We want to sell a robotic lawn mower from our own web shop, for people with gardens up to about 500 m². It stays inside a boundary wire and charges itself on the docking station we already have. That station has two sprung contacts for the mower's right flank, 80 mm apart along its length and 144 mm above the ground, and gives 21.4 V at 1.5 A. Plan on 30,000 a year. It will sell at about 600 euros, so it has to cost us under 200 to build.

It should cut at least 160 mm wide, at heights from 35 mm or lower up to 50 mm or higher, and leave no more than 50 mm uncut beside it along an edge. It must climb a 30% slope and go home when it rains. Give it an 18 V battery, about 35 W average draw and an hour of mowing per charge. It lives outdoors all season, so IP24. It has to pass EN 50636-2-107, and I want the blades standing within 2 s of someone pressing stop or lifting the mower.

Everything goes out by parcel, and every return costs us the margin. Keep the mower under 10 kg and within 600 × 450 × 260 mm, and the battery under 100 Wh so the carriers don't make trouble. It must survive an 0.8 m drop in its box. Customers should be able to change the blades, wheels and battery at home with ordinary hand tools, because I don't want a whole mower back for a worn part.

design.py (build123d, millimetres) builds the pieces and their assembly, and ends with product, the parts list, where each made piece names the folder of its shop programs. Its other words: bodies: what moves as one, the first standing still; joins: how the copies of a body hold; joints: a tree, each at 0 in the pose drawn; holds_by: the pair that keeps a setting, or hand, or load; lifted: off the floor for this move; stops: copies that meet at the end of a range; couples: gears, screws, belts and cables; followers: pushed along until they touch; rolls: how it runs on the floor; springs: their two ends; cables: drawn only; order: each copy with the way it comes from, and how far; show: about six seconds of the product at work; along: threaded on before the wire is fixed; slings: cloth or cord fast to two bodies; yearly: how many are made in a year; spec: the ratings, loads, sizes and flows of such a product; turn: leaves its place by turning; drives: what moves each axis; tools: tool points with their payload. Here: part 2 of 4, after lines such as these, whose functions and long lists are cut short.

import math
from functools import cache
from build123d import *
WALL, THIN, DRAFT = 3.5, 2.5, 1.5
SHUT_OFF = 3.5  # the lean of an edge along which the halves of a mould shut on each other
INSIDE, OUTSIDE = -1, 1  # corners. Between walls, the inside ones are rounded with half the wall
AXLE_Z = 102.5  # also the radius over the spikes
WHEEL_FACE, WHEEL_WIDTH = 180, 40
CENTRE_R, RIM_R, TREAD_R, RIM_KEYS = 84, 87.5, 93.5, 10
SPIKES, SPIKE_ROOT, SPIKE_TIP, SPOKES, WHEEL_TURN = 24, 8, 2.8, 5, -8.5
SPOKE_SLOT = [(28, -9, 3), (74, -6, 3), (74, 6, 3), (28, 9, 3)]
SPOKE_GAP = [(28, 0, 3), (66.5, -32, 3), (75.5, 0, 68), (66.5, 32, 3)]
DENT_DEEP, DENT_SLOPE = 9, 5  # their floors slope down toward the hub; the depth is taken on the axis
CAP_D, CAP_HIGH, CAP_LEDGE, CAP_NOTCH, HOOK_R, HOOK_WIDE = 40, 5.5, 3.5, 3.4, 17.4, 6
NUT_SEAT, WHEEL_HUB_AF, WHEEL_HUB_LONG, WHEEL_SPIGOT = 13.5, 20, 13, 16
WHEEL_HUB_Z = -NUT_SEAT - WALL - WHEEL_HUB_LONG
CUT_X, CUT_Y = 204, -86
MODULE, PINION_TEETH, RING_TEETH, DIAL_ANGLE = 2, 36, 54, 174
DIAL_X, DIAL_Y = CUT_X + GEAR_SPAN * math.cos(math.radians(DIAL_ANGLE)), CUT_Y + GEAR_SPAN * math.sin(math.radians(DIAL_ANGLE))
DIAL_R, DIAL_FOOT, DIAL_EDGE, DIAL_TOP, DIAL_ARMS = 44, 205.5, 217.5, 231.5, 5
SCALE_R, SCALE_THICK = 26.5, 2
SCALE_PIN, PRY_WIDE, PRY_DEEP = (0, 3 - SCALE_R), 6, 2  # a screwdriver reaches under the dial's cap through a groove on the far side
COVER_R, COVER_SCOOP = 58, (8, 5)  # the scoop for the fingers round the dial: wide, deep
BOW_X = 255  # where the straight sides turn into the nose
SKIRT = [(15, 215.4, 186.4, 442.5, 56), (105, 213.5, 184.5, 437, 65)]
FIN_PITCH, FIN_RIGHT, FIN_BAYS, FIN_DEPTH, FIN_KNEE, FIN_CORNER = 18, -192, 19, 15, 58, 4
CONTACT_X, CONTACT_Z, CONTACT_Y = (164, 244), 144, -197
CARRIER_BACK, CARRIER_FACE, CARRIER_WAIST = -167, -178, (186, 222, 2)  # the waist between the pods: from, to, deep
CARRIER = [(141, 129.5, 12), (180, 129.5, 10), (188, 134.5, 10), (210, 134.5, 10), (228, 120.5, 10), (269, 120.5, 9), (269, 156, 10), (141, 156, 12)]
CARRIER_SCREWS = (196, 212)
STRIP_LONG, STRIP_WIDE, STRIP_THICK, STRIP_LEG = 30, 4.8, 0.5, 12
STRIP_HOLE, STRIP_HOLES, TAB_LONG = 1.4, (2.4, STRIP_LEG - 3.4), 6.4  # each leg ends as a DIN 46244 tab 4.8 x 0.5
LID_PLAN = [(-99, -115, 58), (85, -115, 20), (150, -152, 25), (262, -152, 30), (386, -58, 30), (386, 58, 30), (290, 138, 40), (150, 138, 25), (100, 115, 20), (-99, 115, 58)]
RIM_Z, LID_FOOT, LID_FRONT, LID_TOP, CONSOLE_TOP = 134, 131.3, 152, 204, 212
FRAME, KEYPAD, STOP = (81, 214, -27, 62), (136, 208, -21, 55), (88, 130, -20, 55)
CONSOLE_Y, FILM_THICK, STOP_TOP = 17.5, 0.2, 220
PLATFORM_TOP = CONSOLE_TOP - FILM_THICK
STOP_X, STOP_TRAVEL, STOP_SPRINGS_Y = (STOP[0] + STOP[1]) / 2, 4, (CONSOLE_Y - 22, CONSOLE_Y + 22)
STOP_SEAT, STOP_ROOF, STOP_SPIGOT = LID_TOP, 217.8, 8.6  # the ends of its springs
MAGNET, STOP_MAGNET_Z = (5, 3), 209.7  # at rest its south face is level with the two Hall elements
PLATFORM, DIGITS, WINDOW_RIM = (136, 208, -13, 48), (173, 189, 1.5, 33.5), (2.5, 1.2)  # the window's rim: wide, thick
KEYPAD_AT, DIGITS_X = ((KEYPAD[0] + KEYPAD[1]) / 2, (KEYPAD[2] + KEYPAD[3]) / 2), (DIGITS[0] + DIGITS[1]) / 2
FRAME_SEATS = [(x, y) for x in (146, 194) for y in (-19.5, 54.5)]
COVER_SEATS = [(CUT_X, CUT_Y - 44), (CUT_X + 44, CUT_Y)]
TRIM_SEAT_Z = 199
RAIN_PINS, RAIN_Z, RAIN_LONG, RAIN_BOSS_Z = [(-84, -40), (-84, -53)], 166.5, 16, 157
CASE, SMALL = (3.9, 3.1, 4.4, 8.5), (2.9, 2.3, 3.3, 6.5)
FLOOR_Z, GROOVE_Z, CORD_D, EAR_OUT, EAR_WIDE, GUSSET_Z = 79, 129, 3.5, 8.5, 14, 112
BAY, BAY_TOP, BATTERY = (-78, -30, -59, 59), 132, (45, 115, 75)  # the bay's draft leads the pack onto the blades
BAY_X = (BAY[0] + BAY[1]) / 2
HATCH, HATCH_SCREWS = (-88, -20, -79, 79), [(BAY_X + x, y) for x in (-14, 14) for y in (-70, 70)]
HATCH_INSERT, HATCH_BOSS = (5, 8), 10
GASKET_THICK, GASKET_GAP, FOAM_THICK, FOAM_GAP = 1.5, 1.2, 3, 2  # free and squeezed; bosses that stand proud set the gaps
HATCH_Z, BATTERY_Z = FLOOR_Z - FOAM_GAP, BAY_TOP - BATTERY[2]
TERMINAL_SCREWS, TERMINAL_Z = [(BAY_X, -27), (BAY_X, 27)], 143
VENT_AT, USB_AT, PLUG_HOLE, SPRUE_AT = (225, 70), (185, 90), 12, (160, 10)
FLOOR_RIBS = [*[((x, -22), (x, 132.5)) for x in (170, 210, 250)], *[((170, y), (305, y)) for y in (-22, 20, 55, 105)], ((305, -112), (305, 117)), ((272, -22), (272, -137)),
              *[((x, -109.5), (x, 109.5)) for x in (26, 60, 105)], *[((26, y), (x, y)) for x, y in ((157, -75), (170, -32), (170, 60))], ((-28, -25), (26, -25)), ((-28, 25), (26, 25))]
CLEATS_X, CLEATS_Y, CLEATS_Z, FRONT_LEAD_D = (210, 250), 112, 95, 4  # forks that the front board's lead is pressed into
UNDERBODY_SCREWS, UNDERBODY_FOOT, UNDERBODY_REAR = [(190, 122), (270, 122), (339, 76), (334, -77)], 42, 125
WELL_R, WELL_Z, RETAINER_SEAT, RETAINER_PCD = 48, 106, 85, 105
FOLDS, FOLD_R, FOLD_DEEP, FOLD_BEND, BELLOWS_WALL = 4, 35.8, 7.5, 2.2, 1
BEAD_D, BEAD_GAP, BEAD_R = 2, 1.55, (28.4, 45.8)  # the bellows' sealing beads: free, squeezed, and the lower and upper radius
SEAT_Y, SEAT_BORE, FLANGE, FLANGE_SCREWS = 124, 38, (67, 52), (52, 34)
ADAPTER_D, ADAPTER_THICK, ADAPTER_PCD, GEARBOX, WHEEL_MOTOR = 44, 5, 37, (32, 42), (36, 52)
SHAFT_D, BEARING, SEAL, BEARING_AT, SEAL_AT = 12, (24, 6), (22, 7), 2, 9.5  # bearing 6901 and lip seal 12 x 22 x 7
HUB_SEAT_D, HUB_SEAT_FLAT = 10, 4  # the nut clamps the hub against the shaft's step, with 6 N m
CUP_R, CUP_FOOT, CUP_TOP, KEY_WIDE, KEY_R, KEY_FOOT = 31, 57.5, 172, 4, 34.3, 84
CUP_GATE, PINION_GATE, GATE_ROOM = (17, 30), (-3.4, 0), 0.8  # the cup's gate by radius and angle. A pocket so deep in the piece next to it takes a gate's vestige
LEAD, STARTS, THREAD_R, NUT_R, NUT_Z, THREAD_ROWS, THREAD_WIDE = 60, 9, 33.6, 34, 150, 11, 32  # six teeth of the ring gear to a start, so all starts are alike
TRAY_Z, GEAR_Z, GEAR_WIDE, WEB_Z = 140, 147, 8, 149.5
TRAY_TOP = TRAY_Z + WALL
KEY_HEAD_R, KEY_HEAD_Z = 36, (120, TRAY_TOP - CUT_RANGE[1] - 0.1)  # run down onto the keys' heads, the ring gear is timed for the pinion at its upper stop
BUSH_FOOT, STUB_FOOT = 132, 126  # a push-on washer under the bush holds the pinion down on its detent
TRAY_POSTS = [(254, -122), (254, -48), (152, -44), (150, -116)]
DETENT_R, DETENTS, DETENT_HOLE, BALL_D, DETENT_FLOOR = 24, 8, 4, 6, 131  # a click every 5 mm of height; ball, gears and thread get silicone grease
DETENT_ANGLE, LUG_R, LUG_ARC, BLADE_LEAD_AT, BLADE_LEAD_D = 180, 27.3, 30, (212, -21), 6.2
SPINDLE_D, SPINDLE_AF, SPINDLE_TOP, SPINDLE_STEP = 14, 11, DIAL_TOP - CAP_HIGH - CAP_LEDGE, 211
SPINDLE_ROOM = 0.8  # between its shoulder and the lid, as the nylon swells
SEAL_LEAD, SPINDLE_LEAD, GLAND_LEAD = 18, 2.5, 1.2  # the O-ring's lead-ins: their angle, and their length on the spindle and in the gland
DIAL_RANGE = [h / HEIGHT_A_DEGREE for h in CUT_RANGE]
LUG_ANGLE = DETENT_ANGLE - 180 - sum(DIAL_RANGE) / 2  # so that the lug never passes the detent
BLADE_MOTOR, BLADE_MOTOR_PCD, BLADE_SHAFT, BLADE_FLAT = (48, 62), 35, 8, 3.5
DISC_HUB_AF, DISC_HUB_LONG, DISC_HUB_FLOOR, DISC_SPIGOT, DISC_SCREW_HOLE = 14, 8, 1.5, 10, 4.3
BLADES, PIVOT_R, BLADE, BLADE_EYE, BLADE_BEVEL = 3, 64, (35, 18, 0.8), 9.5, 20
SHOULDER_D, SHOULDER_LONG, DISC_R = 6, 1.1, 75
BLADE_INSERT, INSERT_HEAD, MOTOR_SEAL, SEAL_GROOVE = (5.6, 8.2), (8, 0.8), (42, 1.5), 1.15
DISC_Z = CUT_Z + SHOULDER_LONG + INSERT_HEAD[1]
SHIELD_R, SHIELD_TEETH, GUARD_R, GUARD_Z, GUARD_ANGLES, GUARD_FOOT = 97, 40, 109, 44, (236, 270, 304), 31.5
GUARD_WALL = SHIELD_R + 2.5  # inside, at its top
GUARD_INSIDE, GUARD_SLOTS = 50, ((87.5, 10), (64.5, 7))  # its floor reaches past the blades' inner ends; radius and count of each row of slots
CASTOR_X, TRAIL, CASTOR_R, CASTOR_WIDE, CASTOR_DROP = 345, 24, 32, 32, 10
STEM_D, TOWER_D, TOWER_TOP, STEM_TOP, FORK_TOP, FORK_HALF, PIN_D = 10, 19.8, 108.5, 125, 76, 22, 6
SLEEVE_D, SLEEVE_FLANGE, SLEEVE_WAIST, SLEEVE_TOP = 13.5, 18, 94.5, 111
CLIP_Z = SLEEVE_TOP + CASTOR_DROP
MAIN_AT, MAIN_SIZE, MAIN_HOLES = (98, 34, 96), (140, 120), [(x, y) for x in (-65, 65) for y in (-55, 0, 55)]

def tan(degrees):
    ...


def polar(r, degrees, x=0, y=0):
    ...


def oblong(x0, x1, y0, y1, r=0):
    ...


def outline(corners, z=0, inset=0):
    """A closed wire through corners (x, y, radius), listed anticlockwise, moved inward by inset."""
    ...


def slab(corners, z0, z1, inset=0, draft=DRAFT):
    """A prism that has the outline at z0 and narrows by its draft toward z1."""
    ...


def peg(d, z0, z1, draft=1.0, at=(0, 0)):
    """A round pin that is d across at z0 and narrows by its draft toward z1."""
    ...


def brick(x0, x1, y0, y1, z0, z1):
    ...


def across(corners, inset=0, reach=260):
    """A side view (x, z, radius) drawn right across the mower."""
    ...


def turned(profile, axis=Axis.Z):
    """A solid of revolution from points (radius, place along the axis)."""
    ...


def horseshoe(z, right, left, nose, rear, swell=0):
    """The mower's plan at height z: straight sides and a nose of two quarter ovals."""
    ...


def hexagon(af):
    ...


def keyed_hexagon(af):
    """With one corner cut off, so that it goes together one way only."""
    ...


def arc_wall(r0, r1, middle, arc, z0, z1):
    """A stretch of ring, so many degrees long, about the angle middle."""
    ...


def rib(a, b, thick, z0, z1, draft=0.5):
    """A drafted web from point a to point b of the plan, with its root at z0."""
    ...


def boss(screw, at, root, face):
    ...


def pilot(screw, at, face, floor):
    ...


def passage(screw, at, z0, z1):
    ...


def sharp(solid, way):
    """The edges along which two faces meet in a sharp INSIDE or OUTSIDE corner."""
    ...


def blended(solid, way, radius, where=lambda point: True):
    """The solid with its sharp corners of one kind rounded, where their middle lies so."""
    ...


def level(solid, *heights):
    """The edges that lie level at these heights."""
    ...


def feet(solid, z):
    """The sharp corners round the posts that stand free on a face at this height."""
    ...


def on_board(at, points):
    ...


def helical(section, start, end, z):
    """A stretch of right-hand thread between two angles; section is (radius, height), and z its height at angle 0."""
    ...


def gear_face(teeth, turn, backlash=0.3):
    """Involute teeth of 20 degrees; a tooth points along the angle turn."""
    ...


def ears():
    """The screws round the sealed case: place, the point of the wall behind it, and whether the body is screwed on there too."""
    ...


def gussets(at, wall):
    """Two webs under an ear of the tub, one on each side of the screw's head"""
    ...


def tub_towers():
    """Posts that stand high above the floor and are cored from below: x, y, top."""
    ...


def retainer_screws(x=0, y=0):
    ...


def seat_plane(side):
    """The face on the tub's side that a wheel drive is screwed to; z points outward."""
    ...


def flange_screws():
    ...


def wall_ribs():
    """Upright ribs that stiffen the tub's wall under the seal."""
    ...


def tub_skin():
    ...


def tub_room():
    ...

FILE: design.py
def make_tub():
    floor, cutter, castor, deep = FLOOR_Z + WALL, (CUT_X, CUT_Y), (CASTOR_X, 0), -14
    with BuildPart() as tub:
        add(tub_skin())
        add([seat_plane(side) * piece for side in (-1, 1) for piece in (peg(FLANGE[1] - 1.4, 0, deep, -1), *[boss(CASE, at, deep, GASKET_GAP) for at in flange_screws()],
                                                                        *[rib(at, (at[0] * 0.76, at[1] * 0.76), THIN, deep, 0) for at in flange_screws()])])
        add([piece for at, wall, _ in ears() for piece in (peg(EAR_WIDE + 0.2, RIM_Z, RIM_Z - WALL, 1, at), rib(at, wall, EAR_WIDE, RIM_Z, RIM_Z - WALL), *gussets(at, wall))])
        add(tub_room(), mode=Mode.SUBTRACT)
        add([passage(CASE, at, RIM_Z - WALL - 1, RIM_Z + 1) for at, _, _ in ears()], mode=Mode.SUBTRACT)
        add(slab(LID_PLAN, RIM_Z + 1, GROOVE_Z, -0.5, 1) - slab(LID_PLAN, RIM_Z + 2, GROOVE_Z - 1, WALL + 0.5, -1), mode=Mode.SUBTRACT)  # groove for the seal cord
        add([seat_plane(side) * piece for side in (-1, 1) for piece in (blended(peg(ADAPTER_D + 1.4, 1, -11.5), OUTSIDE, WALL / 2, lambda p: p.Z < 0), peg(SEAT_BORE, -11, -18, 0.5), *[pilot(CASE, at, GASKET_GAP, -11.5) for at in flange_screws()])], mode=Mode.SUBTRACT)
        fillet([edge for edge in sharp(tub.part, INSIDE) if abs((edge @ 0.5).Z - AXLE_Z) < 10 and FLANGE[1] / 2 - 2 < abs((edge @ 0.5).X) < FLANGE[1] / 2], WALL / 2)  # the seats' roots
        # guide of the motor cup
        add([rib((CUT_X + x, CUT_Y + side * (CUP_R + 0.4)), (CUT_X + x, CUT_Y + side * (CUP_R + 9)), 2.6, WELL_Z + 2, WELL_Z + 12) for side in (-1, 1) for x in (-KEY_WIDE / 2 - 1.5, KEY_WIDE / 2 + 1.5)])
        add(Pos(*cutter) * cup_way(WELL_Z - 0.5, WELL_Z + WALL + 0.01), mode=Mode.SUBTRACT)
        # castor tower
        add(peg(TOWER_D, floor - 1, TOWER_TOP, 1, castor))
        fillet(feet(tub.part, floor), WALL / 2)
        add([rib(polar(8, a, *castor), polar(24, a, *castor), 2.2, floor - 1, TOWER_TOP - 8) for a in (0, 120, 240)])
        add(peg(SLEEVE_D + 0.2, FLOOR_Z - 0.1, TOWER_TOP + 1, 0.5, castor), mode=Mode.SUBTRACT)
        # bosses
        posts = [(CASE if z == TRAY_Z else SMALL, (x, y), z - 13, z) for x, y, z in tub_towers()]
        posts += [(SMALL, at, floor - 1, MAIN_AT[2]) for at in on_board(MAIN_AT, MAIN_HOLES)] + [(SMALL, at, BAY_TOP + 1.5, TERMINAL_Z) for at in TERMINAL_SCREWS]
        add([boss(*post) for post in posts] + [boss(CASE, at, floor - 1, FLOOR_Z + 14) for at in UNDERBODY_SCREWS] + [peg(12, FLOOR_Z + 0.5, AXLE_Z - FLANGE[1] / 2, 30, SPRUE_AT)])
        fillet(feet(tub.part, floor), 1)
        add([pilot(screw, at, face, root + 1) for screw, at, root, face in posts] + [pilot(CASE, at, FLOOR_Z, FLOOR_Z + 11) for at in UNDERBODY_SCREWS], mode=Mode.SUBTRACT)
        add([*[boss(SMALL, at, RETAINER_SEAT + 1, RETAINER_SEAT + 10) for at in retainer_screws(*cutter)], *[peg(HATCH_BOSS, FLOOR_Z + 1, z, 1, at) for at in HATCH_SCREWS for z in (HATCH_Z, HATCH_Z + 12.5)]])
        add([*[pilot(SMALL, at, RETAINER_SEAT, RETAINER_SEAT + 7.5) for at in retainer_screws(*cutter)], *[peg(HATCH_INSERT[0], HATCH_Z, HATCH_Z + HATCH_INSERT[1] + 1.5, 0, at) for at in HATCH_SCREWS]], mode=Mode.SUBTRACT)
        add(peg(9, floor + 0.5, floor - 2.5, 30, SPRUE_AT), mode=Mode.SUBTRACT)
        # floor ribs
        add([rib(a, b, THIN, floor - 1, floor + 8) for a, b in FLOOR_RIBS] + [rib(a, b, THIN + 0.4, floor - 1, GROOVE_Z - 4) for a, b in wall_ribs()])
        add([rib((x, CLEATS_Y - 6), (x, CLEATS_Y + 6), THIN + 0.4, floor - 1, CLEATS_Z + 6) for x in CLEATS_X])
        add([slab(oblong(x - 3, x + 3, CLEATS_Y - FRONT_LEAD_D / 2, CLEATS_Y + FRONT_LEAD_D / 2), CLEATS_Z - FRONT_LEAD_D / 2, CLEATS_Z + 7, 0.1, -0.5) for x in CLEATS_X], mode=Mode.SUBTRACT)
        add([slab(oblong(BAY_X - 6, BAY_X + 6, -16, 16, 2), BAY_TOP - 1, BAY_TOP + 4, draft=0), *[peg(PLUG_HOLE, FLOOR_Z - 1, floor + 1, 0, at) for at in (VENT_AT, USB_AT)]], mode=Mode.SUBTRACT)
    return tub.part


def underbody_form(inset):
    _, right, left, nose, _ = SKIRT[0]
    rows = [(UNDERBODY_FOOT - inset, FIN_DEPTH + 6.2 + inset, 3), (FLOOR_Z - inset, FIN_DEPTH + 7.1 + inset, 3.9)]
    return Solid.make_loft([horseshoe(z, right - i, left - i, nose - i - more, UNDERBODY_REAR - 5 - inset) for z, i, more in rows], ruled=True)


def underbody_window():
    """What the underbody leaves open for tub, castor, cutter and left wheel."""
    ahead, span = CUT_X + SHIELD_R + 9, (UNDERBODY_FOOT - 1, FLOOR_Z + 1)
    return [slab(LID_PLAN, *span, 22.5, SHUT_OFF), peg(95, *span, SHUT_OFF, (CASTOR_X, 0)),
            slab([(60, -230, 0), (ahead, -230, 0), (ahead, 0, 0), (UNDERBODY_REAR, 0, 0), (UNDERBODY_REAR, 200, 0), (60, 200, 0)], *span, draft=SHUT_OFF)]


def make_underbody():  # closes the gap between tub and skirt, and backs the nose band in a knock
    under, hub = FLOOR_Z - WALL, (BOW_X, 0)
    webs = [rib((x, 132), (x, 200), THIN, under + 1, UNDERBODY_FOOT + 6) for x in range(UNDERBODY_REAR + 5, BOW_X - 10, 40)]
    webs += [rib(polar(133, a, *hub), polar(230, a, *hub), THIN, under + 1, UNDERBODY_FOOT + 6) for a in (-56, -42, -27, 27, 42, 58, 75, 90)]
    on_top = lambda p: p.Z > under - 1 and p.X > UNDERBODY_REAR
    with BuildPart() as underbody:
        add(blended(underbody_form(0), OUTSIDE, 1.5 * WALL, on_top))
        add(blended(underbody_form(WALL), OUTSIDE, WALL / 2, on_top).cut(*webs), mode=Mode.SUBTRACT)
        add([*underbody_window(), *[passage(CASE, at, under - 1, FLOOR_Z + 1) for at in UNDERBODY_SCREWS]], mode=Mode.SUBTRACT)
    return underbody.part


def cup_way(z0, z1, reach=KEY_R):
    """The hole that guides the motor cup and its two keys."""
    return peg(2 * CUP_R + 0.4, z0, z1, 0) + brick(-KEY_WIDE / 2 - 0.2, KEY_WIDE / 2 + 0.2, -reach - 0.4, reach + 0.4, z0, z1)


# ---------------------------------------------------------------- Console

def frame_form(inset):
    return slab(oblong(*FRAME, 20), LID_TOP - inset, CONSOLE_TOP - inset, inset, 3)


def frame_drain():
    """Lets out the water that runs in round the stop button"""
    return slab(oblong(STOP_X - 5, STOP_X + 5, FRAME[3] - 5, FRAME[3] + 2), LID_TOP - 1, LID_TOP + 2, draft=5)


def make_console_frame():
    with BuildPart() as frame:
        add(frame_form(0))
        fillet(frame.edges().group_by(Axis.Z)[-1], 1.5)
        add(frame_form(THIN), mode=Mode.SUBTRACT)
        add([boss(SMALL, at, CONSOLE_TOP - 2, TRIM_SEAT_Z) for at in FRAME_SEATS])
        add([frame_drain(), *[pilot(SMALL, at, TRIM_SEAT_Z, CONSOLE_TOP - THIN) for at in FRAME_SEATS]], mode=Mode.SUBTRACT)
        add([slab(oblong(*STOP, 11), CONSOLE_TOP - 4, CONSOLE_TOP + 1, -0.35, 0), slab(oblong(*PLATFORM, 8), CONSOLE_TOP - 4, CONSOLE_TOP + 1, -0.3, 0),
             slab(oblong(*KEYPAD, 14), PLATFORM_TOP, CONSOLE_TOP + 1, -0.8, 0)], mode=Mode.SUBTRACT)
    return frame.part


def make_keypad_film():
    with BuildPart() as film:
        with BuildSketch():
            RectangleRounded(KEYPAD[1] - KEYPAD[0], KEYPAD[3] - KEYPAD[2], 14)
            with Locations((DIGITS_X - KEYPAD_AT[0], (DIGITS[2] + DIGITS[3]) / 2 - KEYPAD_AT[1])):
                RectangleRounded(DIGITS[1] - DIGITS[0], DIGITS[3] - DIGITS[2], 2, mode=Mode.SUBTRACT)
        extrude(amount=FILM_THICK)
    return film.part


def make_display_window():
    """A smoked pane that lies flush with the keypad film, which laps over its rim and seals it."""
    with BuildPart() as window:
        add(slab(oblong(*DIGITS, 2), PLATFORM_TOP - WINDOW_RIM[1], PLATFORM_TOP, -WINDOW_RIM[0], 2))
        add(slab(oblong(*DIGITS, 2), PLATFORM_TOP, CONSOLE_TOP, 0.15, 2))
    return window.part


def make_stop_button():
    """It floats on two springs in the frame's opening. Hit at an edge, it rocks on its flange and its magnet still drops 2 mm; both switches have opened by 1.5."""
    foot, roof, middle = LID_TOP + STOP_TRAVEL, STOP_ROOF, (STOP_X, CONSOLE_Y)
    with BuildPart() as button:
        add(slab(oblong(*STOP, 11), foot + 1, STOP_TOP, -0.05, 1))
        fillet(button.edges().group_by(Axis.Z)[-1], 3)
        add(slab(oblong(*STOP, 11), foot, CONSOLE_TOP - THIN, -1.8, 1))  # flange under the frame
        add(slab(oblong(*STOP, 11), foot - 1, roof, 2.2, 1), mode=Mode.SUBTRACT)
        fillet(level(button.part, roof), 1.1)
        add([*[peg(STOP_SPIGOT, roof + 1, roof - 4, 2, (STOP_X, y)) for y in STOP_SPRINGS_Y], peg(7.6, STOP_MAGNET_Z, roof + 1, -0.5, middle)])  # spigots for the springs, and the magnet's post
        add([*[peg(5.6, roof - 5, roof, 1, (STOP_X, y)) for y in STOP_SPRINGS_Y], peg(MAGNET[0] + 0.25, STOP_MAGNET_Z - 1, STOP_MAGNET_Z + MAGNET[1], 0.5, middle), peg(4, STOP_MAGNET_Z, roof, 0.5, middle)], mode=Mode.SUBTRACT)
    return button.part


def cover_form(inset):
    top = CONSOLE_TOP - inset
    disc = Pos(CUT_X, CUT_Y) * turned([(0, LID_TOP - inset), (COVER_R - inset, LID_TOP - inset), (COVER_R - 0.15 - inset, top - 2.5 + 0.6 * inset), (COVER_R - 2.5 - 0.4 * inset, top), (0, top)])
    (wide, deep), r, z = COVER_SCOOP, DIAL_R + 1, CONSOLE_TOP - 1.2 * inset
    scoop = Pos(DIAL_X, DIAL_Y) * turned([(0, z - deep), (r, z - deep), (r + 2 * wide, z + deep), (0, z + deep)])
    return disc - peg(2 * (r + inset), LID_TOP - 4, CONSOLE_TOP + 1, -12, (DIAL_X, DIAL_Y)) - scoop


def make_round_cover():
    with BuildPart() as cover:
        add(cover_form(0))
        add(blended(cover_form(THIN), OUTSIDE, THIN / 2, lambda p: p.Z > LID_TOP - 2), mode=Mode.SUBTRACT)
        add([boss(SMALL, at, CONSOLE_TOP - 2, TRIM_SEAT_Z) for at in COVER_SEATS] + [peg(4, CONSOLE_TOP - 2, LID_TOP, 2, (CUT_X, CUT_Y))])
        add([pilot(SMALL, at, TRIM_SEAT_Z, CONSOLE_TOP - THIN) for at in COVER_SEATS], mode=Mode.SUBTRACT)
        with BuildSketch(Plane.XY.offset(CONSOLE_TOP)):  # the mark that the dial is read against
            with Locations(polar(COVER_R - 26, DIAL_ANGLE, CUT_X, CUT_Y)):
                RegularPolygon(3.5, 3, rotation=DIAL_ANGLE)
        extrude(amount=-0.4, mode=Mode.SUBTRACT)
    return cover.part


def hook_windows(z):
    """The two slots in a cap's ledge, whose top is at z."""
    return [brick(side * (HOOK_R - 2.4), side * (HOOK_R + 0.1), -HOOK_WIDE / 2 - 0.3, HOOK_WIDE / 2 + 0.3, z + 1, z - CAP_LEDGE - 1) for side in (-1, 1)]


def dial_form(inset):
    seat, ledge, r = DIAL_TOP - SCALE_THICK - 0.2, DIAL_TOP - CAP_HIGH, CAP_D / 2 + 0.2
    i, j = inset, inset * CAP_LEDGE / THIN
    knob = Rot(0, 0, 90 / DIAL_ARMS) * turned([(0, DIAL_FOOT - i), (DIAL_R - i, DIAL_FOOT - i), (DIAL_R - 0.4 - i, DIAL_EDGE - 0.9 * i), (SCALE_R + 3.5 - i, DIAL_EDGE + 2.5 - i),
                                               (SCALE_R + 1 - i, seat - i), (r + 0.1 + 0.8 * i, seat - i), (r + 0.8 * i, ledge - j), (0, ledge - j)])
    return knob - slab(oblong(-PRY_WIDE / 2, PRY_WIDE / 2, r - 4, DIAL_R), ledge - PRY_DEEP - i, DIAL_TOP, -0.8 * i, -2)


def make_dial():
    top = DIAL_TOP - SCALE_THICK - 0.4
    slope = Rot(0, 0, 180) * turned([(SCALE_R - 0.5, DIAL_FOOT), (DIAL_R - 0.9, DIAL_FOOT), (DIAL_R - 1.1, DIAL_EDGE + 2.5), (SCALE_R + 2, top), (SCALE_R - 0.5, top)])
    with BuildPart() as dial:
        add(dial_form(0))
        for arm in PolarLocations(0, DIAL_ARMS, -90).locations:  # each arm is two ribs with a low one between them
            add([arm * (slope & slab(oblong(20, 50, y - 2.2, y + 2.2), DIAL_EDGE - 2, DIAL_TOP)) for y in (-7, 7)])
            add(arm * (Pos(0, 0, -3.5) * slope & slab(oblong(33, 41, -2.2, 2.2), DIAL_EDGE - 2, DIAL_TOP)))
        add(blended(dial_form(THIN), OUTSIDE, 1, lambda p: p.Z > DIAL_FOOT), mode=Mode.SUBTRACT)
        add(peg(SPINDLE_D + 3.4, SPINDLE_STEP + 0.3, SPINDLE_TOP + 1, -0.5))  # hexagon socket, with a mouth that clears the spindle's lead-in
        fillet(feet(dial.part, SPINDLE_TOP), THIN / 2)
        add(peg(SPINDLE_D + 0.6, SPINDLE_STEP, SPINDLE_STEP + SPINDLE_LEAD + 0.5, SEAL_LEAD), mode=Mode.SUBTRACT)
        add([slab(keyed_hexagon(SPINDLE_AF + 0.4), SPINDLE_STEP, SPINDLE_TOP, draft=0.5), passage(CASE, (0, 0), SPINDLE_TOP - 1, DIAL_TOP), *hook_windows(DIAL_TOP - CAP_HIGH),
             peg(2.2, DIAL_TOP, DIAL_TOP - SCALE_THICK - 1.4, 0, SCALE_PIN), peg(3.6, SPINDLE_TOP, SPINDLE_TOP + GATE_ROOM, 10, PINION_GATE)], mode=Mode.SUBTRACT)
    return dial.part


def make_scale_ring():
    with BuildPart() as ring:
        Cylinder(SCALE_R, SCALE_THICK, align=(Align.CENTER, Align.CENTER, Align.MIN))
        chamfer(ring.edges().group_by(Axis.Z)[-1], 0.5)
        Hole(CAP_D / 2 + 0.3)
        add(peg(2, 0.5, -1, 0, SCALE_PIN))  # clocks it on the dial
        with BuildSketch(Plane.XY.offset(SCALE_THICK)):  # a tick every 5 mm of height, a long one every 10
            for k in range(DETENTS - 1):
                with PolarLocations(SCALE_R - 3.2, 1, DIAL_ANGLE - 180 - DIAL_RANGE[0] - 360 / DETENTS * k):
                    Rectangle(2.2 if k % 2 else 4, 1.2)
        extrude(amount=-0.4, mode=Mode.SUBTRACT)
    return ring.part


def make_cap():
    """Snaps into each wheel and into the dial, and is prised out at a notch or at the dial's groove, over the barbs' 45 degree backs. Its rim stands on z = 0."""
    r, catch = CAP_D / 2, -CAP_LEDGE - 0.1
    with BuildPart() as cap:
        add(peg(CAP_D, 0, CAP_HIGH, 2))
        fillet(cap.edges().group_by(Axis.Z)[-1], 1.5)
        add(peg(2 * r - 3.2, -1, CAP_HIGH - 1.8, 1), mode=Mode.SUBTRACT)
        add(brick(-r - 1, r + 1, -HOOK_WIDE / 2 - 1, HOOK_WIDE / 2 + 1, -1, CAP_NOTCH), mode=Mode.SUBTRACT)
        with BuildSketch(Plane.XZ) as hooks:
            Polygon((HOOK_R - 1.4, CAP_HIGH - 1), (HOOK_R - 1.1, catch - 2.8), (HOOK_R - 0.4, catch - 2.8), (HOOK_R + 0.6, catch - 0.9), (HOOK_R + 0.6, catch - 0.5), (HOOK_R, catch + 0.1), (HOOK_R - 0.1, CAP_NOTCH),
                    (r - 1, CAP_NOTCH), (r - 1, CAP_HIGH - 1), align=None)
            mirror(about=Plane.YZ)
        extrude(hooks.sketch, amount=HOOK_WIDE / 2, both=True)
    return cap.part


# ---------------------------------------------------------------- Charging contacts

def strip_fill(grown):
    """The room inside a charging strip's U; the strip's back is on z = 0 and its legs point down."""
    half = STRIP_LONG / 2 - STRIP_THICK + grown
    side = [(-half, -STRIP_LEG - 1 + grown / STRIP_THICK, 0), (half, -STRIP_LEG - 1 + grown / STRIP_THICK, 0), (half, grown, STRIP_THICK + grown), (-half, grown, STRIP_THICK + grown)]
    return across(side, reach=STRIP_WIDE / 2)


def make_charging_strip():
    with BuildPart() as strip:
        add(strip_fill(STRIP_THICK))
        add(strip_fill(0), mode=Mode.SUBTRACT)
        with BuildSketch(Plane.YZ):  # the melt keys in the upper hole, the lead's receptacle clicks into the lower
            with Locations(*[(0, -down) for down in STRIP_HOLES]):
                Circle(STRIP_HOLE / 2)
        extrude(amount=STRIP_LONG, both=True, mode=Mode.SUBTRACT)
    return strip.part


def strip_places():
    return [Location((x, CONTACT_Y - 1, CONTACT_Z), (90, 0, 0)) for x in CONTACT_X]


def carrier_form(inset):
    with BuildPart() as form:
        add(Plane.XZ * slab(CARRIER, -CARRIER_BACK - inset, -CARRIER_FACE - inset, inset, 2))
        fillet(form.edges().group_by(Axis.Y)[0], 3 - 0.9 * inset)
        with BuildSketch(Plane.XZ.offset(-CARRIER_FACE - 1 - inset)):
            with Locations(*[(x, CONTACT_Z) for x in CONTACT_X]):
                SlotOverall(42 - 2 * inset, 19 - 2 * inset)
        extrude(amount=CARRIER_FACE - CONTACT_Y + 1, taper=2)
        fillet(form.edges().group_by(Axis.Y)[0], 4 - inset)
        x0, x1, deep = CARRIER_WAIST
        waist = [(x0 - 1, CARRIER_FACE - 0.5, 0), (x1 + 1, CARRIER_FACE - 0.5, 0), (x1 - 2 * deep, CARRIER_FACE + deep, 4), (x0 + 2 * deep, CARRIER_FACE + deep, 4)]
        add(Pos(0, inset) * slab(waist, 110, 170, draft=0), mode=Mode.SUBTRACT)
    return form.part


def make_contact_carrier():
    bosses = [(x, CONTACT_Z - 2) for x in CARRIER_SCREWS]
    with BuildPart() as carrier:
        add(carrier_form(0))
        add([place * (strip_fill(0) & brick(-20, 20, -5, 5, -2, 1)) for place in strip_places()])  # pads behind the strips
        add(carrier_form(2.2), mode=Mode.SUBTRACT)
        add([Plane.XZ * boss(SMALL, at, -CARRIER_FACE - CARRIER_WAIST[2] - 1, -CARRIER_BACK) for at in bosses])
        add([Plane.XZ * pilot(SMALL, at, -CARRIER_BACK, -CARRIER_FACE - CARRIER_WAIST[2] - 2.2) for at in bosses], mode=Mode.SUBTRACT)
        add([place * make_charging_strip() for place in strip_places()], mode=Mode.SUBTRACT)
    return carrier.part


RAIN_THREAD = RAIN_BOSS_Z - RAIN_Z + 0.5
RAIN_HEAD = [(1.515, RAIN_THREAD + 0.4), (1.515, 0), (3.5, 0), (3.5, 1.3), (2.9, 1.9), (0, 1.9)]


def make_rain_pin():  # knurled where it sits in the lid, with an M3 end for its tag and nut
    with BuildPart() as pin:
        add(turned([(0, -RAIN_LONG), (1.1, -RAIN_LONG), (1.5, -RAIN_LONG + 0.5), (1.5, RAIN_THREAD), *RAIN_HEAD]))
    return pin.part


# ---------------------------------------------------------------- Wheels. z points outward, and the wheel's face is on z = 0.

def wheel_form(inset):
    thin, back, ledge = inset * THIN / WALL, -WHEEL_WIDTH + 2 - inset, 3 - CAP_HIGH
    disc = turned([(0, back), (RIM_R + 0.6 - inset, back), (RIM_R - inset, -WALL - inset), (CENTRE_R + 0.1 - inset, -WALL - inset), (CENTRE_R - inset, -inset), (0, -inset)])
    floor = Pos(0, 0, -DENT_DEEP - inset) * Rot(0, -DENT_SLOPE, 0)
    pair = [floor * Solid.extrude_taper(Face(outline(plan, 12, -1.3 - thin)), (0, 0, -12), 9) for plan in (SPOKE_SLOT, SPOKE_GAP)]
    dents = [Rot(0, 0, 90 + 360 / SPOKES * (k + half / 2)) * dent for k in range(SPOKES) for half, dent in enumerate(pair)]
    recess = peg(CAP_D + 1 + 2 * thin, 1, ledge - inset * CAP_LEDGE / WALL, 1)
    return disc.cut(*dents, recess, peg(25 + 4 * inset / WALL, 0, -NUT_SEAT - inset, 1))


def rim_keys():
    return [rib(polar(RIM_R - 1.5, a), polar(RIM_R + 1.6, a), 3, -WHEEL_WIDTH + 2, -WALL - 3) for a in range(0, 360, 360 // RIM_KEYS)]


def make_wheel_centre():
    floor = -NUT_SEAT - WALL
    webs = [rib(polar(12.5, a), polar(RIM_R, a), THIN, 0, -26) for a in range(18, 360, 180 // SPOKES)]
    with BuildPart() as wheel:
        add(wheel_form(0))
        add(wheel_form(WALL).cut(*webs), mode=Mode.SUBTRACT)
        add([peg(27.8, floor + 1, WHEEL_HUB_Z + 1, 0.7), *rim_keys()])
        add([Pos(0, 0, WHEEL_HUB_Z) * wheel_hub_form(), *hook_windows(3 - CAP_HIGH)], mode=Mode.SUBTRACT)  # it is moulded round the hub
    return wheel.part


def tread_seat():
    """The wheel centre's rim, as the tread's mould sees it."""
    back = -WHEEL_WIDTH + 2
    return turned([(0, -WHEEL_WIDTH - 1), (RIM_R - 2, -WHEEL_WIDTH - 1), (RIM_R - 1.9, back), (RIM_R + 0.6, back), (RIM_R, -WALL), (CENTRE_R + 0.1, -WALL), (CENTRE_R, 0), (CENTRE_R, 1), (0, 1)]).fuse(*rim_keys())


def make_tread():
    mid = -WHEEL_WIDTH / 2
    tooth = [(TREAD_R - 2, -SPIKE_ROOT / 2 - 0.6, 0), (AXLE_Z, -SPIKE_TIP / 2, 0.8), (AXLE_Z, SPIKE_TIP / 2, 0.8), (TREAD_R - 2, SPIKE_ROOT / 2 + 0.6, 0)]
    with BuildPart() as tread:
        add(turned([(0, 0), (TREAD_R - 0.3, 0), (TREAD_R, mid), (TREAD_R - 0.3, -WHEEL_WIDTH), (0, -WHEEL_WIDTH)]))
        for face, turn in ((0, 180 / SPIKES), (-WHEEL_WIDTH, 0)):
            with PolarLocations(0, SPIKES, turn - WHEEL_TURN):
                add(slab(tooth, mid, face, draft=0.6))
        add(tread_seat(), mode=Mode.SUBTRACT)
    return tread.part


def d_bore(bore, flat, z0, z1, mouth=0):
    """A slip fit for a shaft with one flat; with a mouth, it widens by that much toward z1."""
    def wire(z, grown):
        r, x = bore / 2 + 0.025 + grown, flat + 0.03 + grown
        a, b = (x, -math.sqrt(r * r - x * x), z), (x, math.sqrt(r * r - x * x), z)
        return Wire([Edge.make_line(a, b), Edge.make_three_point_arc(b, (-r, 0, z), a)])
    return Solid.make_loft([wire(z0, 0), wire(z1, mouth)], ruled=True) if mouth else Solid.extrude(Face(wire(z0, 0)), (0, 0, z1 - z0))


def hub_blank(af, long):
    """Each chamfer ends in a flat of 0.2, so that the punches have no feather edge."""
    ends = ((0.4, 0), (long - 0.4, long))
    return slab(hexagon(af), ends[0][0], ends[1][0], draft=0).fuse(*[slab([(x, y, 0) for x, y, _ in hexagon(af)], z0, z1, 0.25, 45) for z0, z1 in ends])


def wheel_hub_form():
    return hub_blank(WHEEL_HUB_AF, WHEEL_HUB_LONG) + peg(WHEEL_SPIGOT, WHEEL_HUB_LONG, WHEEL_HUB_LONG + WALL, 7)


def make_wheel_hub():  # its spigot reaches through the wheel to the washer, so that the nut clamps steel on steel
    with BuildPart() as hub:
        add(wheel_hub_form())
        add([d_bore(HUB_SEAT_D, HUB_SEAT_FLAT, -1, WHEEL_HUB_LONG + WALL + 1), d_bore(HUB_SEAT_D + 0.3, HUB_SEAT_FLAT + 0.15, 0.2, 0, 0.15)], mode=Mode.SUBTRACT)
    return hub.part


def adapter_screws():
    return [polar(ADAPTER_PCD / 2, 45 + 90 * k) for k in range(4)]

def make_motor_flange():  # the gearbox's face is on z = 0
    back, nose, bearing_end = -ADAPTER_THICK, SEAL_AT + SEAL[1] + 0.5, BEARING_AT + BEARING[1]
    with BuildPart() as flange:
        add([slab(oblong(-FLANGE[0] / 2, FLANGE[0] / 2, -FLANGE[1] / 2, FLANGE[1] / 2, 7), back, back + WALL), peg(ADAPTER_D + 6, back + 1, WALL, 2), peg(BEARING[0] + 6, WALL - 1, nose, 2)])
        add([rib(polar(13.5, a), polar(23, a), 2.2, WALL - 1, 11, 1) for a in range(0, 360, 90)])
        add(turned([(0, back - 1), (ADAPTER_D / 2 + 0.3, back - 1), (ADAPTER_D / 2 + 0.15, 0), (BEARING[0] / 2 + 0.5, 0), (BEARING[0] / 2, 0.8), (BEARING[0] / 2, bearing_end), (10.3, bearing_end), (10.3, SEAL_AT),
                    (SEAL[0] / 2, SEAL_AT), (SEAL[0] / 2, nose - 0.8), (SEAL[0] / 2 + 0.3, nose), (0, nose)]), mode=Mode.SUBTRACT)
        add([*[passage(CASE, at, back - 1, back + WALL + 1) for at in flange_screws()], *[peg(3.4, -1, WALL + 1, 0, at) for at in adapter_screws()]], mode=Mode.SUBTRACT)
    return flange.part


def make_flange_gasket():
    with BuildPart() as gasket:
        with BuildSketch():
            RectangleRounded(*FLANGE, 7)
            Circle(ADAPTER_D / 2 + 0.5, mode=Mode.SUBTRACT)
            with Locations(*flange_screws()):
                Circle(CASE[3] / 2 + 0.25, mode=Mode.SUBTRACT)
        extrude(amount=GASKET_THICK)
    return gasket.part



def detent_at():
    return polar(DETENT_R, DETENT_ANGLE, DIAL_X, DIAL_Y)


def make_gear_tray():
    cutter, dial = (CUT_X, CUT_Y), (DIAL_X, DIAL_Y)
    plan = [(DIAL_X - 32, DIAL_Y - 22, 14), (150, -126, 14), (260, -132, 12), (260, -38, 12), (146, -34, 14), (DIAL_X - 32, DIAL_Y + 22, 14)]
    webs = [((162, -120), (162, -40)), ((242, -114), (242, -56)), *[(polar(8.5, a, *dial), polar(15, a, *dial)) for a in (120, 240)], ((DIAL_X + 8.5, DIAL_Y), (162, DIAL_Y))]
    with BuildPart() as tray:
        add(slab(plan, TRAY_Z, TRAY_TOP))
        add([peg(2 * NUT_R + 10, TRAY_TOP - 1, TRAY_TOP + 3, 2, cutter), peg(SPINDLE_D + 6, TRAY_Z + 1, BUSH_FOOT, 1, dial),
             peg(BALL_D + 4.4, TRAY_Z, WEB_Z - 0.3, 1, detent_at()), peg(BALL_D + 4.4, TRAY_Z, DETENT_FLOOR - 2, 1, detent_at())])
        add([rib(a, b, 2.2, TRAY_Z + 1, BUSH_FOOT) for a, b in webs])
        add(Pos(*dial) * arc_wall(LUG_R, LUG_R + 3.2, DETENT_ANGLE, 360 - LUG_ARC - DIAL_RANGE[1] + DIAL_RANGE[0], TRAY_TOP - 1, WEB_Z - 1.2))  # the pinion's lug meets its two ends
        x, y = BLADE_LEAD_AT  # a clip keeps the blade motor's lead off the gears
        add(slab(oblong(x - 6, x + 6, y - 20, y + 5, 2), TRAY_Z, TRAY_TOP))
        add([peg(BLADE_LEAD_D, TRAY_Z - 1, TRAY_TOP + 1, 0, (x, y)), brick(x - 0.4 * BLADE_LEAD_D, x + 0.4 * BLADE_LEAD_D, y, y + 6, TRAY_Z - 1, TRAY_TOP + 1)], mode=Mode.SUBTRACT)
        add([Pos(*cutter) * cup_way(TRAY_Z - 1, TRAY_TOP + 1, KEY_HEAD_R), Pos(*cutter) * (peg(2 * NUT_R, TRAY_Z - 1, TRAY_TOP + 1, 0) & brick(-40, 40, -THREAD_WIDE / 2 - 1, THREAD_WIDE / 2 + 1, 0, 200)),
             peg(2 * NUT_R + 5, TRAY_TOP, TRAY_TOP + 4, -1, cutter), peg(SPINDLE_D + 0.4, TRAY_TOP + 1, BUSH_FOOT - 1, 0.5, dial), peg(BALL_D + 0.2, DETENT_FLOOR, WEB_Z, -0.5, detent_at()),
             *[passage(CASE, at, TRAY_Z - 1, TRAY_TOP + 1) for at in TRAY_POSTS]], mode=Mode.SUBTRACT)
    return tray.part


def gear_rim(teeth, turn, marks):
    """Teeth on a rim, with a web in the middle. Timing marks are sunk into the web; at the highest cut two of them face each other."""
    inside = MODULE * (teeth / 2 - 1.25) - 2.4
    with BuildPart() as rim:
        extrude(Pos(0, 0, GEAR_Z) * gear_face(teeth, turn), amount=GEAR_WIDE, dir=(0, 0, 1))
        add([peg(2 * inside, WEB_Z, GEAR_Z - 1, -2), peg(2 * inside, WEB_Z + THIN, GEAR_Z + GEAR_WIDE + 1, -2)], mode=Mode.SUBTRACT)
        fillet(level(rim.part, WEB_Z, WEB_Z + THIN), THIN / 2)
        with BuildSketch(Plane.XY.offset(WEB_Z + THIN)):
            with PolarLocations(inside - 3.6, marks, DIAL_ANGLE):
                RegularPolygon(2, 3)
        extrude(amount=-0.4, mode=Mode.SUBTRACT)
    return rim.part


def make_pinion():
    r, shoulder = SPINDLE_D / 2, LID_TOP - WALL - SPINDLE_ROOM
    with BuildPart() as pinion:
        add(gear_rim(PINION_TEETH, DIAL_ANGLE - 180, 1))
        add(turned([(0, STUB_FOOT), (r - 0.6, STUB_FOOT), (r - 0.1, STUB_FOOT + 0.8), (r + 0.05, TRAY_TOP), (r + 1.8, TRAY_TOP), (r + 1.9, WEB_Z + 1), (r + 1.4, shoulder), (r + 0.03, shoulder), (r - 0.06, SPINDLE_STEP),
                    (r - 0.06 - SPINDLE_LEAD * tan(SEAL_LEAD), SPINDLE_STEP + SPINDLE_LEAD), (0, SPINDLE_STEP + SPINDLE_LEAD)]))
        fillet(level(pinion.part, SPINDLE_STEP), 2)  # the O-ring slides up the lead-in and over this edge
        add(slab(keyed_hexagon(SPINDLE_AF + 0.2), SPINDLE_STEP - 1, SPINDLE_TOP, draft=0.5) & peg(SPINDLE_AF - 1.4, SPINDLE_TOP, SPINDLE_STEP - 1, -30))
        add(arc_wall(LUG_R, LUG_R + 4.2, LUG_ANGLE, LUG_ARC, TRAY_TOP + 1.2, WEB_Z + 1))  # stop lug
        add([peg(10.6, STUB_FOOT - 1, SPINDLE_STEP - 3, 0.5), pilot(CASE, (0, 0), SPINDLE_TOP, SPINDLE_STEP)], mode=Mode.SUBTRACT)
        with BuildSketch(Plane.XY.offset(GEAR_Z)):
            with PolarLocations(DETENT_R, DETENTS):
                Circle(DETENT_HOLE / 2)
        extrude(amount=GEAR_WIDE, mode=Mode.SUBTRACT)
    return pinion.part


def thread_section(r0, r1, half):
    """A flank of 20 degrees from its root at r0 to its crest at r1; half is half its thickness at the root."""
    crest = half - abs(r1 - r0) * tan(20)
    return [(r0, -half), (r1, -crest), (r1, crest), (r0, half)]


def make_ring_gear():
    with BuildPart() as ring:
        add(gear_rim(RING_TEETH, DIAL_ANGLE + 180 / RING_TEETH, STARTS))
        add(turned([(0, TRAY_TOP), (NUT_R + 2.25, TRAY_TOP), (NUT_R + 2.35, WEB_Z + 1), (NUT_R + 2.25, NUT_Z + 7), (0, NUT_Z + 7)]))
        fillet([edge for edge in level(ring.part, WEB_Z, WEB_Z + THIN) if edge.geom_type == GeomType.CIRCLE and edge.radius < NUT_R + 3], THIN / 2)
        add([peg(2 * NUT_R, NUT_Z, z, -0.7) for z in (TRAY_TOP - 1, NUT_Z + 8)], mode=Mode.SUBTRACT)
        with PolarLocations(0, STARTS):
            add(helical(thread_section(NUT_R + 0.6, CUP_R + 0.3, 2.42), -17, 17, NUT_Z))
    return ring.part


def motor_screws(first):
    return [polar(BLADE_MOTOR_PCD / 2, first + 120 * k) for k in range(3)]


def make_motor_cup():
    pitch, rebate, floor = LEAD / STARTS, CUP_FOOT + BEAD_GAP, CUP_FOOT + WALL
    column = Plane.YZ * slab(oblong(-THREAD_WIDE / 2, THREAD_WIDE / 2, 0, 250), 20, 40, draft=2)
    tooth = helical(thread_section(CUP_R - 0.6, THREAD_R, 2.24), -36, 36, NUT_Z - 3 * pitch) & column
    with BuildPart() as cup:
        add(turned([(0, CUP_FOOT), (BEAD_R[0] - 1.6, CUP_FOOT), (BEAD_R[0] - 1.4, rebate), (CUP_R - 0.6, rebate), (CUP_R - 0.2, rebate + 1.2), (CUP_R, KEY_FOOT), (CUP_R, KEY_HEAD_Z[0]),
                    (CUP_R - 0.1, CUP_TOP - 0.8), (CUP_R - 0.5, CUP_TOP), (0, CUP_TOP)]))
        add([Pos(0, 0, k * pitch / 2) * Rot(0, 0, 180 * (k + 1)) * tooth for k in range(THREAD_ROWS)])  # in turn on the one side and the other
        add([brick(-KEY_WIDE / 2, KEY_WIDE / 2, -r, r, z, KEY_HEAD_Z[1]) for r, z in ((KEY_R, KEY_FOOT), (KEY_HEAD_R, KEY_HEAD_Z[0]))])
        add(peg(2 * CUP_R - 4.4, CUP_TOP + 1, floor, 0.5), mode=Mode.SUBTRACT)
        fillet(level(cup.part, floor), WALL / 2)
        add(peg(MOTOR_SEAL[0] + 3.8, floor - SEAL_GROOVE, floor + 1, 0) - peg(MOTOR_SEAL[0] - 0.2, floor - SEAL_GROOVE, floor + 1, 0), mode=Mode.SUBTRACT)  # for the O-ring under the motor
        with BuildSketch(Plane.XY.offset(CUP_FOOT)):
            Circle(11.1)
            with Locations(*motor_screws(0), *motor_screws(60)):
                Circle(2.25)
        extrude(amount=WALL, mode=Mode.SUBTRACT)
    return cup.part


BEAD_Z = (CUP_FOOT + BEAD_GAP / 2, WELL_Z - BEAD_GAP / 2)


def bellows_line(out):
    """Corners (radius, z, bend) from the lower bead to the upper, so far out from the middle of the wall."""
    low, high = BEAD_Z
    r, step, crest, root = FOLD_R + out, (high - low) / (2 * FOLDS + 1), FOLD_BEND + out, FOLD_BEND - out
    spans = [(low + step * (2 * k + 1) - out, low + step * (2 * k + 2) + out) for k in range(FOLDS)]
    folds = [corner for z0, z1 in spans for corner in ((r, z0, root), (r + FOLD_DEEP, z0, crest), (r + FOLD_DEEP, z1, crest), (r, z1, root))]
    return [(BEAD_R[0], low - out, 0), (r, low - out, crest), *folds, (r, high - out, root), (BEAD_R[1], high - out, 0)]


def make_bellows():  # the shield squeezes its lower bead against the cup, the retainer its upper bead against the tub
    with BuildPart() as bellows:
        with BuildSketch(Plane.XZ):
            add(Face(outline(bellows_line(BELLOWS_WALL / 2) + bellows_line(-BELLOWS_WALL / 2)[::-1])))
            with Locations(*zip(BEAD_R, BEAD_Z)):
                Circle(BEAD_D / 2)
        revolve(axis=Axis.Z)
    return bellows.part


def make_bellows_retainer():
    r, foot, top = BEAD_R[1], RETAINER_SEAT - WALL, WELL_Z - BEAD_GAP
    with BuildPart() as retainer:
        add(turned([(r - 1.2, foot), (r + 1.4, foot), (r + 1, top), (r - 1, top)]))
        with PolarLocations(0, len(retainer_screws())):
            add(slab([(r, -3.8, 0), (RETAINER_PCD / 2 + 4.2, -3.8, 3), (RETAINER_PCD / 2 + 4.2, 3.8, 3), (r, 3.8, 0)], foot, RETAINER_SEAT))
        add([passage(SMALL, at, foot - 1, RETAINER_SEAT + 1) for at in retainer_screws()], mode=Mode.SUBTRACT)
    return retainer.part


# ---------------------------------------------------------------- Cutter

def shield_form(inset):
    top = CUP_FOOT - inset
    return turned([(0, 34 - inset), (SHIELD_R - 0.3 - 0.8 * inset, 34 - inset), (SHIELD_R - inset, GUARD_Z + THIN - 0.4 * inset), (SHIELD_R - 9 - 0.4 * inset, top), (0, top)])


def shield_gaps(grown=0):
    """The gaps between the teeth of the shield's rim."""
    gap = Plane.YZ * slab([(-5, 30, 0), (5, 30, 0), (3.5, 43, 2), (-3.5, 43, 2)], SHIELD_R - 6, SHIELD_R + 3, -grown, 0)
    return [Rot(0, 0, 360 * k / SHIELD_TEETH) * gap for k in range(SHIELD_TEETH)]


def make_blade_shield():
    under, seats = CUP_FOOT - THIN, [polar(GUARD_R, a) for a in GUARD_ANGLES]
    with BuildPart() as shield:
        add(shield_form(0))
        fillet(level(shield.part, CUP_FOOT), 1.5 * THIN)
        add([peg(CASE[3] + 0.3, GUARD_Z + THIN, CUP_FOOT + 3, 0.7, at) for at in seats] + [rib(polar(SHIELD_R - 8, a), polar(GUARD_R, a), THIN, GUARD_Z + THIN, CUP_FOOT - 1) for a in GUARD_ANGLES])
        add(blended(shield_form(THIN), OUTSIDE, THIN / 2, lambda p: p.Z > GUARD_Z), mode=Mode.SUBTRACT)
        add(turned([(29.4, under + 1), (29.6, under - 4), (31.2, under - 4), (31.4, under + 1)]))  # labyrinth round the disc's collar
        fillet([edge for edge in sharp(shield.part, INSIDE) if edge in level(shield.part, under)], THIN / 4)
        add([*shield_gaps(), *[pilot(CASE, at, GUARD_Z + THIN, CUP_FOOT + 0.5) for at in seats], peg(22, under - 1, CUP_FOOT + 1, 0),
             *[peg(9, under - 1, CUP_FOOT + 1, 0, at) for at in motor_screws(0)], *[peg(4.5, under - 1, CUP_FOOT + 1, 0, at) for at in motor_screws(60)]], mode=Mode.SUBTRACT)
        add([peg(6.5, CUP_FOOT, CUP_FOOT - GATE_ROOM, 30, polar(way * CUP_GATE[0], CUP_GATE[1])) for way in (-1, 1)], mode=Mode.SUBTRACT)  # for the cup's gate, either way round
    return shield.part


def make_edge_guard():
    start, end, wall, lean = GUARD_ANGLES[0] - 6, GUARD_ANGLES[-1] + 6, GUARD_WALL, (GUARD_Z + THIN - GUARD_FOOT) * tan(SHUT_OFF)
    with BuildPart() as guard:
        with BuildSketch(Plane.XZ.rotated((0, 0, start))):
            Polygon((GUARD_INSIDE, GUARD_FOOT - 3), (wall + 3 - lean, GUARD_FOOT - 3), (wall + 3, GUARD_Z), (GUARD_R + 7, GUARD_Z), (GUARD_R + 7, GUARD_Z + THIN), (wall, GUARD_Z + THIN), (wall - lean, GUARD_FOOT), (GUARD_INSIDE, GUARD_FOOT), align=None)
        revolve(axis=Axis.Z, revolution_arc=end - start)
        fillet(sharp(guard.part, INSIDE), THIN / 2)
        fillet(max(level(guard.part, GUARD_FOOT - 3), key=lambda edge: edge.length), 1.5 * THIN)
        add(slab([(0, 0, 0), *[(*polar(200, a), 0) for a in (start + 0.1, end - 0.1)]], GUARD_Z, GUARD_FOOT - 4, draft=1) + brick(-150, 150, -150, 0, GUARD_Z, GUARD_Z + THIN), mode=Mode.INTERSECT)
        with BuildSketch(Plane.XY.offset(GUARD_FOOT)):
            for r, slots in GUARD_SLOTS:
                with PolarLocations(r, slots, start + (end - start) / (slots + 1), (end - start) * slots / (slots + 1)):
                    SlotOverall(17, 5.5)
        extrude(amount=-3, mode=Mode.SUBTRACT)
        add([passage(CASE, polar(GUARD_R, a), GUARD_Z - 1, GUARD_Z + 4) for a in GUARD_ANGLES], mode=Mode.SUBTRACT)
    return guard.part


def pivots():
    return [polar(PIVOT_R, 360 * k / BLADES) for k in range(BLADES)]


def make_blade_disc():
    top = DISC_Z + WALL
    with BuildPart() as disc:
        add(turned([(0, DISC_Z), (DISC_R, DISC_Z), (DISC_R - 0.2, top + 5), (DISC_R - 2.2, top + 5), (DISC_R - 2.5, top), (28.2, top), (28, top + 7.5), (26.2, top + 7.5), (26, top), (10.5, top), (10.3, top + 6.5), (0, top + 6.5)]))
        add([rib(polar(27, a), polar(DISC_R - 1.5, a), 2, top - 1, top + 3) for a in range(30, 360, 60)] + [peg(12, top - 1, DISC_Z + BLADE_INSERT[1] + 0.5, 1, at) for at in pivots()])
        add([slab(hexagon(DISC_HUB_AF + 0.1), top, top + 7, draft=-0.5), peg(DISC_SPIGOT + 0.1, DISC_Z - 1, top + 1, 0), *[peg(BLADE_INSERT[0], DISC_Z - 1, top + 7, 0, at) for at in pivots()]], mode=Mode.SUBTRACT)
    return disc.part


def make_disc_hub():  # the shaft's end stands on its floor; the washer nips the disc by 0.05, then bears on the spigot
    with BuildPart() as hub:
        add([hub_blank(DISC_HUB_AF, DISC_HUB_LONG), peg(DISC_SPIGOT, 0, 0.05 - WALL, 0)])
        add([d_bore(BLADE_SHAFT, BLADE_FLAT, DISC_HUB_FLOOR, DISC_HUB_LONG + 1), d_bore(BLADE_SHAFT + 0.4, BLADE_FLAT + 0.2, DISC_HUB_LONG - 0.4, DISC_HUB_LONG, 0.4),
             peg(DISC_SCREW_HOLE, -WALL, DISC_HUB_LONG, 0)], mode=Mode.SUBTRACT)
    return hub.part


def make_blade():  # its pivot is on the z axis
    long, wide, thick = BLADE
    with BuildPart() as blade:
        with BuildSketch():
            with Locations((long / 2 - BLADE_EYE, 0)):
                RectangleRounded(long, wide, 1)
            Circle(SHOULDER_D / 2 + 0.1, mode=Mode.SUBTRACT)
        extrude(amount=thick)
        with BuildSketch(Plane.YZ) as bevels:  # both long edges cut, as the disc turns both ways
            Polygon((wide / 2, 0.05), (wide / 2, 1.05), (wide / 2 - 1 / tan(BLADE_BEVEL), 1.05), align=None)
            mirror(about=Plane.YZ)
        extrude(bevels.sketch, amount=long, both=True, mode=Mode.SUBTRACT)
    return blade.part


SCREW_HEAD, SCREW_LONG, SCREW_SOCKET = [(0, -3), (3.8, -3), (4.5, -2.3), (4.5, 0), (SHOULDER_D / 2, 0), (SHOULDER_D / 2, SHOULDER_LONG)], 10, (3, 2)


def make_blade_screw():  # M4; the head bears on z = 0 and the shank points up
    with BuildPart() as screw:
        add(turned([*SCREW_HEAD, (2, SHOULDER_LONG), (2, SCREW_LONG - 0.5), (1.5, SCREW_LONG), (0, SCREW_LONG)]))
        with BuildSketch(Plane.XY.offset(SCREW_HEAD[0][1])):
            RegularPolygon(SCREW_SOCKET[0] / 2, 6, major_radius=False)
        extrude(amount=SCREW_SOCKET[1], mode=Mode.SUBTRACT)
    return screw.part


# ---------------------------------------------------------------- Castor, about its swivel axis

def fork_form(inset):
    """Its back leans by the shut-off's angle, as the core passes through it to form the wheel's way."""
    rows = [(FORK_TOP - inset - down, -TRAIL - 11 - down * tan(SHUT_OFF), inset - down * tan(0.6)) for down in (0, 60)]
    return Solid.make_loft([outline(oblong(rear, 14.5, -FORK_HALF, FORK_HALF, 6.5), z, i) for z, rear, i in rows], ruled=True)


def under_fork(grown=0):
    """The slant of the fork's legs, and the way of the wheel between them."""
    slant = across([(-50, 0, 0), (30, 0, 0), (30, 62, 0), (10, 62, 0), (-TRAIL + 7, CASTOR_R - 9, 8), (-50, CASTOR_R - 9, 0)], -grown, 40)
    return [slant, Plane.YZ * slab([(-18.4, 0, 0), (18.4, 0, 0), (17.2, 68, 3), (-17.2, 68, 3)], -50, -TRAIL, -grown, 0)]


def make_castor_sleeve():  # the stem's bearing; two barbed fingers, fitted crosswise to a knock, snap over the tower, and the stem locks them
    r, catch = SLEEVE_D / 2 - 0.3, TOWER_TOP + 0.15
    with BuildPart() as sleeve:
        add([peg(SLEEVE_FLANGE, FLOOR_Z - 1, FLOOR_Z, 0), peg(SLEEVE_D, FLOOR_Z, SLEEVE_TOP, 0.5)])
        add(turned([(r - 1, catch), (r + 0.7, catch), (r + 0.7, catch + 0.6), (r - 0.2, SLEEVE_TOP), (r - 1, SLEEVE_TOP)]) & brick(-9, 9, -2.5, 2.5, catch, SLEEVE_TOP))
        add([brick(-9, 9, side * 2.5, side * 3.5, SLEEVE_TOP - 12, SLEEVE_TOP + 1) for side in (-1, 1)], mode=Mode.SUBTRACT)
        add([*[peg(STEM_D + 0.12, SLEEVE_WAIST, z, -0.5) for z in (FLOOR_Z - 2, SLEEVE_TOP + 1)], peg(STEM_D + 1, FLOOR_Z - 1, FLOOR_Z, 45)], mode=Mode.SUBTRACT)
    return sleeve.part


def make_castor_fork():
    with BuildPart() as fork:
        add(fork_form(0))
        fillet(fork.edges().group_by(Axis.Z)[-1], 6)
        add(fork_form(4), mode=Mode.SUBTRACT)
        fillet(level(fork.part, FORK_TOP - 4), 2)
        add(under_fork(), mode=Mode.SUBTRACT)
        add(peg(STEM_D + 6.5, FORK_TOP - 2, FORK_TOP - 14, 1))
        add([peg(STEM_D, FORK_TOP + 1, FORK_TOP - 15, 0), Plane.XZ * peg(PIN_D + 0.1, -40, 40, 0, (-TRAIL, CASTOR_R))], mode=Mode.SUBTRACT)
    return fork.part


STEM_R, STEM_FOOT = STEM_D / 2 - 0.03, FORK_TOP - 14
STEM = [(0, STEM_FOOT), (STEM_R - 0.5, STEM_FOOT), (STEM_R + 0.07, STEM_FOOT + 1), (STEM_R + 0.07, FORK_TOP), (8, FORK_TOP), (8, FLOOR_Z - 1), (STEM_R, FLOOR_Z - 1),
        (STEM_R, STEM_TOP - 0.5), (STEM_R - 0.5, STEM_TOP), (2.55, STEM_TOP), (2.55, STEM_TOP - 2), (0, STEM_TOP - 2)]
STEM_GROOVE = (8, CLIP_Z, CLIP_Z + 1.05)  # for a DIN 6799 clip


def groove(d, z0, z1):
    return peg(2 * d, z0, z1, 0) - peg(d, z0, z1, 0)


def make_castor_stem():  # knurled where it sits in the fork
    with BuildPart() as stem:
        add(turned(STEM))
        add(groove(*STEM_GROOVE), mode=Mode.SUBTRACT)
    return stem.part


def make_castor_wheel():
    half, hub_half, bore = CASTOR_WIDE / 2, FORK_HALF - 4, PIN_D / 2 + 0.08
    side = [(bore + 0.17, hub_half), (6.4, hub_half), (6.8, 1.5), (CASTOR_R - 4.2, 1.5), (CASTOR_R - 3.9, half), (CASTOR_R - 2, half)]
    with BuildPart() as wheel:
        with BuildSketch(Plane.XZ):
            with BuildLine():
                Polyline(*[(r, -z) for r, z in side[::-1]], (bore, 0), *side)
                ThreePointArc(side[-1], (CASTOR_R, 0), (side[-1][0], -half))
            make_face()
        revolve(axis=Axis.Z)
        add([rib(polar(6, a), polar(CASTOR_R - 2.5, a), 2, 0, way * (half - 5)) for a in range(0, 360, 60) for way in (-1, 1)])
    return wheel.part


PIN_GRIP, PIN_R = 2 * (FORK_HALF + 0.7), PIN_D / 2 - 0.02
AXLE = [(0, -PIN_GRIP - 3), (PIN_R - 0.5, -PIN_GRIP - 3), (PIN_R, -PIN_GRIP - 2.5), (PIN_R, 0), (5, 0), (5, 1.5), (4.5, 2), (0, 2)]
AXLE_GROOVE = (5, -PIN_GRIP - 0.75, -PIN_GRIP)  # for a DIN 6799 clip


def make_castor_axle():  # the head bears on z = 0
    with BuildPart() as axle:
        add(turned(AXLE))
        add(groove(*AXLE_GROOVE), mode=Mode.SUBTRACT)
    return axle.part


# ---------------------------------------------------------------- Battery hatch and boards

def hatch_pocket(grown):
    plan = oblong(BAY_X - BATTERY[0] / 2, BAY_X + BATTERY[0] / 2, -BATTERY[1] / 2, BATTERY[1] / 2, 6)
    return slab(plan, BATTERY_Z - FOAM_GAP - grown, HATCH_Z + 1 - grown, -0.3 - grown, -2)


def make_battery_hatch():
    with BuildPart() as hatch:
        add(hatch_pocket(WALL))
        fillet(hatch.edges().group_by(Axis.Z)[0], 1.5 * WALL)
        add(slab(oblong(*HATCH, 14), HATCH_Z, HATCH_Z - WALL))
        add(hatch_pocket(0), mode=Mode.SUBTRACT)
        fillet(sharp(hatch.part, INSIDE), WALL / 2)
        add([passage(CASE, at, HATCH_Z - 4, HATCH_Z + 1) for at in HATCH_SCREWS], mode=Mode.SUBTRACT)
    return hatch.part


def make_hatch_gasket():  # closed-cell EPDM foam, soft enough for four screws
    with BuildPart() as gasket:
        with BuildSketch():
            RectangleRounded(HATCH[1] - HATCH[0], HATCH[3] - HATCH[2], 14)
            RectangleRounded(BAY[1] - BAY[0], BAY[3] - BAY[2], 5, mode=Mode.SUBTRACT)
            with Locations(*[(x - BAY_X, y) for x, y in HATCH_SCREWS]):
                Circle(HATCH_BOSS / 2 + 0.3, mode=Mode.SUBTRACT)
        extrude(amount=FOAM_THICK)
    return gasket.part


PAD = (BATTERY[0] - 10, BATTERY[1] - 25)


def make_battery_pad():
    with BuildPart() as pad:
        with BuildSketch():
            RectangleRounded(*PAD, 4)
        extrude(amount=FOAM_THICK)
    return pad.part
